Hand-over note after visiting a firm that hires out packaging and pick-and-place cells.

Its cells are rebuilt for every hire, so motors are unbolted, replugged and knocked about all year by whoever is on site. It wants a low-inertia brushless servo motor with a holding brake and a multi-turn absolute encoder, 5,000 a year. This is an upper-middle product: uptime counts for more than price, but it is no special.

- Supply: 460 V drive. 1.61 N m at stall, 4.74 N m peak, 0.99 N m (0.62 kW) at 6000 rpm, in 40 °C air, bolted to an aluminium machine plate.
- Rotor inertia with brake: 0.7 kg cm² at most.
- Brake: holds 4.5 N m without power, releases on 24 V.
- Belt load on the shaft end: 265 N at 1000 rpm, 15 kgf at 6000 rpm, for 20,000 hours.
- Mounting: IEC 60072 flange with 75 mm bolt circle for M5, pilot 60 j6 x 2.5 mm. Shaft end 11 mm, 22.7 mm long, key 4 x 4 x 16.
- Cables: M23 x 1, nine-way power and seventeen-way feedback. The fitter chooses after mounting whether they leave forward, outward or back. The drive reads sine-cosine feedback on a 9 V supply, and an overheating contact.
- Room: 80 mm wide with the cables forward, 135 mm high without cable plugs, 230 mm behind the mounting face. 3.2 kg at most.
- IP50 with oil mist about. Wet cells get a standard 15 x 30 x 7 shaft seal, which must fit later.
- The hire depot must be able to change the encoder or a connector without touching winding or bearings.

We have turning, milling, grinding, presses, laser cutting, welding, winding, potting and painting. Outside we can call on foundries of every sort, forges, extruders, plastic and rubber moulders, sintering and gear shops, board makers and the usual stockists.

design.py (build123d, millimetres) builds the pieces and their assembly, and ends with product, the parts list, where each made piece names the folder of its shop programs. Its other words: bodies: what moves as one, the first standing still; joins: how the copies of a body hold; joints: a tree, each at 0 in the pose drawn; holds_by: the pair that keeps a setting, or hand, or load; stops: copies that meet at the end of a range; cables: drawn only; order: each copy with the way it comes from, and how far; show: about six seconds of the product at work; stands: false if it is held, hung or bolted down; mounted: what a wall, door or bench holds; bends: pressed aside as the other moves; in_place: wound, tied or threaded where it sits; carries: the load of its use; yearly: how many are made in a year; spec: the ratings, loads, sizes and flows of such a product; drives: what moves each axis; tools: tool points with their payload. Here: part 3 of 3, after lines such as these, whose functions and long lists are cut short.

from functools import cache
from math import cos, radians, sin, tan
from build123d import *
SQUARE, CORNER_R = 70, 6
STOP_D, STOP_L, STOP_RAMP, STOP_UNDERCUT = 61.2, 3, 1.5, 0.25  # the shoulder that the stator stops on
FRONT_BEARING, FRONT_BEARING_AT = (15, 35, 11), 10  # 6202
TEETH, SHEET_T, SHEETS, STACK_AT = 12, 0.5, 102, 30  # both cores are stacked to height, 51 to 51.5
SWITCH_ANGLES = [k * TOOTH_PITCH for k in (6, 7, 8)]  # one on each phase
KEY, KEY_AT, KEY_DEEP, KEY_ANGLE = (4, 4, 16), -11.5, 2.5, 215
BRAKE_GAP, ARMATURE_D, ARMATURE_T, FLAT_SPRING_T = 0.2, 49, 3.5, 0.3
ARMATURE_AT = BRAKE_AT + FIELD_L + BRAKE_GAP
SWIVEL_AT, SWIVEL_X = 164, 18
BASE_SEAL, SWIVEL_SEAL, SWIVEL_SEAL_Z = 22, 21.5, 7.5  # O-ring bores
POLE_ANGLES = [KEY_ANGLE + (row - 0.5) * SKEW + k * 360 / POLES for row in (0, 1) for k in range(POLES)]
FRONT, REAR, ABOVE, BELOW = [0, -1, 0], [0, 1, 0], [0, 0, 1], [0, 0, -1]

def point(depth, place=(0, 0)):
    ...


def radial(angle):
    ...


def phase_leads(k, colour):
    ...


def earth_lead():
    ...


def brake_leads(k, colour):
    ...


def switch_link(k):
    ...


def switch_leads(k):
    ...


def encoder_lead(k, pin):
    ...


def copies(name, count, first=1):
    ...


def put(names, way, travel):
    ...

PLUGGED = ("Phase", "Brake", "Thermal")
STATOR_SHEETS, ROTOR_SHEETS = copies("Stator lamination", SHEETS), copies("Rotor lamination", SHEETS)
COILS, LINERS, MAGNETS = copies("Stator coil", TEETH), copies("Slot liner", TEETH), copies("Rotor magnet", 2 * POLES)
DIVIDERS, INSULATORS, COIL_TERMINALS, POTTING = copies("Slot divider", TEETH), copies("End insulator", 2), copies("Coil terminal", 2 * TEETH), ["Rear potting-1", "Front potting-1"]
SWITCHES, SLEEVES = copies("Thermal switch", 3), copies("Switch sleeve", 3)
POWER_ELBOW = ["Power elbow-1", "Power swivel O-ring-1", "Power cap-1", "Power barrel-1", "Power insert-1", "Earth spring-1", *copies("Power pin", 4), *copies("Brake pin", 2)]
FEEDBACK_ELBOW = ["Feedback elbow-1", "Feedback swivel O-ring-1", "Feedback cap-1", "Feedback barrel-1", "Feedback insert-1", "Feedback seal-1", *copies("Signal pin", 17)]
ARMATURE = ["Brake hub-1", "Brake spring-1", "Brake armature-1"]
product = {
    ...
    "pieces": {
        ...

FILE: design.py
        "Flange screw": {"bought": "ISO4762 M4x12", "finish": "zinc steel"},
        "Tie screw": {"bought": "ISO4762 M4x65", "finish": "blackened steel"},
        "Brake screw": {"bought": "ISO4762 M3x12"},
        "Housing screw": {"bought": "ISO4762 M3x12"},
        "Cover screw": {"bought": "ISO4762 M3x16", "finish": "blackened steel"},
        "Connector screw": {"bought": "ISO4762 M3x8", "finish": "blackened steel"},
        "Centre screw": {"bought": "ISO4762 M3x12"},
        "Tether screw": {"bought": "ISO4762 M3x8"},
        "Earth screw": {"bought": "ISO4762 M3x8"},
        "Encoder screw": {"bought": "ISO4762 M2.5x5"},
    },
    "bodies": {
        "frame": ["Stator housing-1"],
        "rotor": ["Shaft-1", *ROTOR_SHEETS, *MAGNETS, "Magnet band-1", *copies("Balance ring", 2), "Shaft key-1", "Front bearing inner-1", "Front bearing balls-1", "Rear bearing inner-1",
                  "Brake hub-1", "Brake spring-1", "Hub nut-1", "Encoder shaft-1", "Encoder disc-1", "Centre screw-1"],
        "armature": ["Brake armature-1"],
        "power connector": POWER_ELBOW,
        "feedback connector": FEEDBACK_ELBOW,
    },
    "joins": [
        *[[a, b, "glue"] for sheets in (STATOR_SHEETS, ROTOR_SHEETS) for a, b in zip(sheets, sheets[1:])],  # dots of epoxy, cured in the stacking fixture
        *[[sheet, "Stator housing-1", "press"] for sheet in STATOR_SHEETS[round(STOP_RAMP / SHEET_T):]],  # all behind the undercut; the housing is shrunk on at 180 C
        ["Stator pin-1", "Stator housing-1", "press"],
        *[[post, INSULATORS[0], "press"] for post in COIL_TERMINALS],
        *[[post, "Connection ring-1", "solder"] for post in COIL_TERMINALS],
        *[[COILS[(k + 1) // 2 % TEETH], post, "solder"] for k, post in enumerate(COIL_TERMINALS)],
        # The resin bonds the whole winding to the stack and the housing
        *[[piece, resin, "glue"] for resin, insulator in zip(POTTING, INSULATORS) for piece in ("Stator housing-1", insulator, *COILS, *DIVIDERS)],
        *[[liner, STATOR_SHEETS[0], "glue"] for liner in LINERS],
        *[[sleeve, piece, "glue"] for sleeve, switch in zip(SLEEVES, SWITCHES) for piece in (switch, POTTING[0])],
        *[[piece, "Shaft-1", "press"] for piece in [*ROTOR_SHEETS, *copies("Balance ring", 2), "Front bearing inner-1", "Rear bearing inner-1", "Shaft key-1"]],
        *[[pole, "Magnet band-1", "glue"] for pole in MAGNETS],  # each magnet is also bonded to all 51 sheets under it, between their ribs
        *[["Magnet band-1", ring, "glue"] for ring in copies("Balance ring", 2)],
        *[[piece, "Encoder housing-1", "press"] for piece in [*copies("Lead grommet", 3), "Power grommet-1", "Feedback grommet-1", "Dust seal-1"]],
        *[[f"{name} plug-1", f"Lead grommet-{k}", "press"] for k, name in enumerate(PLUGGED, 1)],
        *[[f"{name} socket-1", f"{name} plug-1", "snap"] for name in PLUGGED],
        ["Lead guard-1", "Brake outer pole-1", "glue"],
        ["Encoder bung-1", "Encoder cap-1", "press"],
        ["Encoder plug-1", "Encoder cap-1", "press"],  # held by its contacts and a friction latch
    ],
    "joints": [
        {"name": "shaft", "type": "hinge", "on": "frame", "moves": "rotor", "at": point(FRONT_BEARING_AT), "axis": FRONT},
        # Without power the brake's magnet draws the armature on to the poles; the flat spring takes it back
        {"name": "brake", "type": "slide", "on": "rotor", "moves": "armature", "at": point(ARMATURE_AT), "axis": FRONT, "range": [0, BRAKE_GAP], "holds_by": "load"},
        {"name": "power swivel", "type": "hinge", "on": "frame", "moves": "power connector", "at": [-SWIVEL_X, SWIVEL_AT, SQUARE + SWIVEL_SEAL_Z], "axis": ABOVE, "range": [-180, 0],
         "holds_by": ["Power swivel O-ring-1", "Power base-1"]},
        {"name": "feedback swivel", "type": "hinge", "on": "frame", "moves": "feedback connector", "at": [SWIVEL_X, SWIVEL_AT, SQUARE + SWIVEL_SEAL_Z], "axis": ABOVE, "range": [0, 180],
         "holds_by": ["Feedback swivel O-ring-1", "Feedback base-1"]},
    ],
    "stops": [{"joint": "brake", "at": BRAKE_GAP, "between": ["Brake armature-1", "Brake outer pole-1"]}],
    "bends": [["Brake spring-1", "Brake armature-1"]],
    "drives": [{"joint": "shaft", "by": ["Stator coil-1", "Rotor magnet-1"], "rated": 1.61, "peak": 4.74, "speed": 36000, "brake": True}],
    "tools": [{"on": "Shaft-1", "at": point(KEY_AT), "payload_kg": 15}],  # radial load at 6000 rpm
    # All supplies, the fuses, the brake relay with its suppressor and the stop circuit are in the drive's cabinet.
    # Phases U, V, W: drive, 460 V, amplitudes of 3.2 A at stall and 10.4 A at peak (2.3 and 7.4 A rms); power pins A, B, C; 0.5 mm2 leads by the phase plug to the connection ring and its star of twelve coils.
    # Earth: power pin D, with a spring to its elbow; 0.5 mm2 lead to the lug on the encoder housing; from there serrated washers and bare spigots to the other housings.
    # Brake: relay, 24 V, 0.5 A; power pins F, G; two leads by the brake plug.
    # Encoder: drive, 9 V, 60 mA on feedback pins 11, 12; sine 1, 2, cosine 3, 4 and data 5, 6; eight leads to its plug.
    # Thermal switches, three in series: the drive's input, feedback pins 13, 14; two double-insulated leads by the thermal plug.
    # Both connectors come with crimped pigtails, their grommets threaded on. The motor's leads get their contacts before they are fed through the bearing wall, and their plugs after.
    "cables": [
        *[part for k, colour in enumerate(("brown", "black", "blue")) for part in phase_leads(k, colour)],
        earth_lead(),
        *[part for k, colour in enumerate(("red", "black")) for part in brake_leads(k, colour)],
        *[part for k in range(2) for part in (*switch_leads(k), switch_link(k))],
        *[encoder_lead(k, pin) for k, pin in enumerate((4, 3, 5, 2, 6, 1, 12, 11))],
    ],

    "order": [
        {"group": "stator", "steps": [
            {"put": STATOR_SHEETS[:1]},
            *[put(sheet, REAR, 3) for sheet in STATOR_SHEETS[1:]],
            put(INSULATORS[0], REAR, 10), put(INSULATORS[1], FRONT, 10), put(COIL_TERMINALS, REAR, 10), put(LINERS, REAR, 70),
            {"put": COILS, "in_place": "wound"},
            put(DIVIDERS, REAR, 75)]},
        *[{"group": f"capped switch {k}", "steps": [{"put": [sleeve]}, put(switch, radial(angle + 180), 8)]} for k, (sleeve, switch, angle) in enumerate(zip(SLEEVES, SWITCHES, SWITCH_ANGLES), 1)],
        {"group": "rotor core", "steps": [{"put": ROTOR_SHEETS[:1]}, *[put(sheet, REAR, 3) for sheet in ROTOR_SHEETS[1:]]]},
        {"group": "rotor", "steps": [
            {"put": ["Shaft-1"]}, put("Balance ring-1", REAR, 140), put("@rotor core", REAR, 135),
            *[put(pole, radial(angle), 15) for pole, angle in zip(MAGNETS, POLE_ANGLES)],
            put("Balance ring-2", REAR, 85),
            {"put": ["Magnet band-1"], "in_place": "wound"},
            put(["Front bearing inner-1", "Front bearing outer-1", "Front bearing balls-1", *copies("Front bearing seal", 2)], FRONT, 45)]},
        {"group": "bearing shield", "steps": [
            {"put": ["Brake housing-1"]},
            put("Bearing shim-1", REAR, 50), put(["Rear bearing inner-1", "Rear bearing outer-1"], REAR, 50),
            put(["Brake field-1", "Brake magnet-1", "Brake outer pole-1", "Brake coil-1", "Brake lead block-1"], REAR, 45),
            put(copies("Brake screw", 4), FRONT, 25), put("Lead guard-1", REAR, 25),
            put("Body O-ring-2", FRONT, 25)]},
        {"group": "flange", "steps": [{"put": ["Front flange-1"]}, put("Body O-ring-1", REAR, 15), put("Wave washer-1", REAR, 20)]},
        {"group": "encoder", "steps": [
            {"put": ["Encoder body-1", "Encoder shaft-1", "Encoder disc-1", *copies("Encoder board", 2), "Encoder cap-1"]},
            put("Encoder tether-1", FRONT, 10), put(copies("Encoder screw", 2), FRONT, 15)]},
        {"group": "encoder wall", "steps": [{"put": ["Encoder housing-1"]}, put("Dust seal-1", FRONT, 15)]},
        *[{"group": f"{name} lead-through", "steps": [{"put": [f"{name} plug-1"]}, put(f"Lead grommet-{k}", REAR, 22)]} for k, name in enumerate(PLUGGED, 1)],
        *[{"group": f"{name} connector", "steps": [{"put": [f"{name} base-1", *elbow]}, put(f"Base O-ring-{k}", BELOW, 5)]} for k, name, elbow in ((1, "Power", POWER_ELBOW), (2, "Feedback", FEEDBACK_ELBOW))],
        {"put": ["Stator housing-1"]},
        put("Stator pin-1", BELOW, 10), put("@stator", REAR, 105),
        # Once the housing has cooled it stays in its nest, rear up, until the resin holds the switches
        *[put(f"@capped switch {k}", REAR, 35) for k in (1, 2, 3)], put("Connection ring-1", REAR, 35),
        {"put": POTTING, "in_place": "poured"},
        put("@bearing shield", REAR, 30), put(copies("Tie screw", 4), FRONT, 120),
        put("@rotor", FRONT, 160),
        put("@flange", FRONT, 50), put(copies("Flange screw", 4), FRONT, 25),
        put(ARMATURE, REAR, 60), put("Hub nut-1", REAR, 30),
        put("Housing gasket-1", REAR, 25), put("@encoder wall", REAR, 30), put(copies("Serrated washer", 4), REAR, 50), put(copies("Housing screw", 4), REAR, 60),
        *[put(f"@{name} lead-through", REAR, 50) for name in PLUGGED],
        put(["Power grommet-1", "Feedback grommet-1"], ABOVE, 10), put("@Power connector", ABOVE, 20), put("@Feedback connector", ABOVE, 60),
        *[{"put": [f"Connector screw-{k}" for k in row], "path": [[0, 0, 8.5], [0, out, 0]]} for row, out in (((1, 2, 5, 6), 25), ((3, 4, 7, 8), -45))],
        # The lug comes in on the power connector's pigtail
        put("Earth lug-1", REAR, 45), put("Earth washer-1", REAR, 45), put("Earth screw-1", REAR, 50),
        put("@encoder", REAR, 50), put("Centre screw-1", REAR, 45), put("Encoder bung-1", REAR, 15), put(copies("Tether washer", 2), REAR, 45), put(copies("Tether screw", 2), REAR, 50),
        put([f"{name} socket-1" for name in PLUGGED], REAR, 40), put("Encoder plug-1", REAR, 15),
        put("Cover gasket-1", REAR, 10), put("Rear cover-1", REAR, 20), put(copies("Serrated washer", 4, 5), REAR, 10), put(copies("Cover screw", 4), REAR, 30),
        put("Shaft key-1", radial(KEY_ANGLE), 60),
    ],
    "show": [
        {"move": {"power swivel": -90, "feedback swivel": 90}, "seconds": 1},
        {"move": {"power swivel": 0, "feedback swivel": 0}, "seconds": 1},
        {"move": {"shaft": 180}, "seconds": 0.7},
        {"move": {"shaft": 90}, "seconds": 0.5},
        {"move": {"shaft": 1080}, "seconds": 3, "steady": True},
        {"move": {"brake": BRAKE_GAP}, "seconds": 0.3},
    ],
    "carries": [{"on": ["Shaft-1"], "newtons": 265}],  # radial load at 1000 rpm
    "stands": False,
    "mounted": ["Front flange-1"],
    "spec": {"grams": 2400, "volts": 460, "watts": 620, "ip": 50, "mates": [["Front flange-1", "PCD 75"], ["Power barrel-1", "M23x1"], ["Feedback barrel-1", "M23x1"]], "loads": [{"joint": "shaft", "newton_metres": 4.74}]},
}
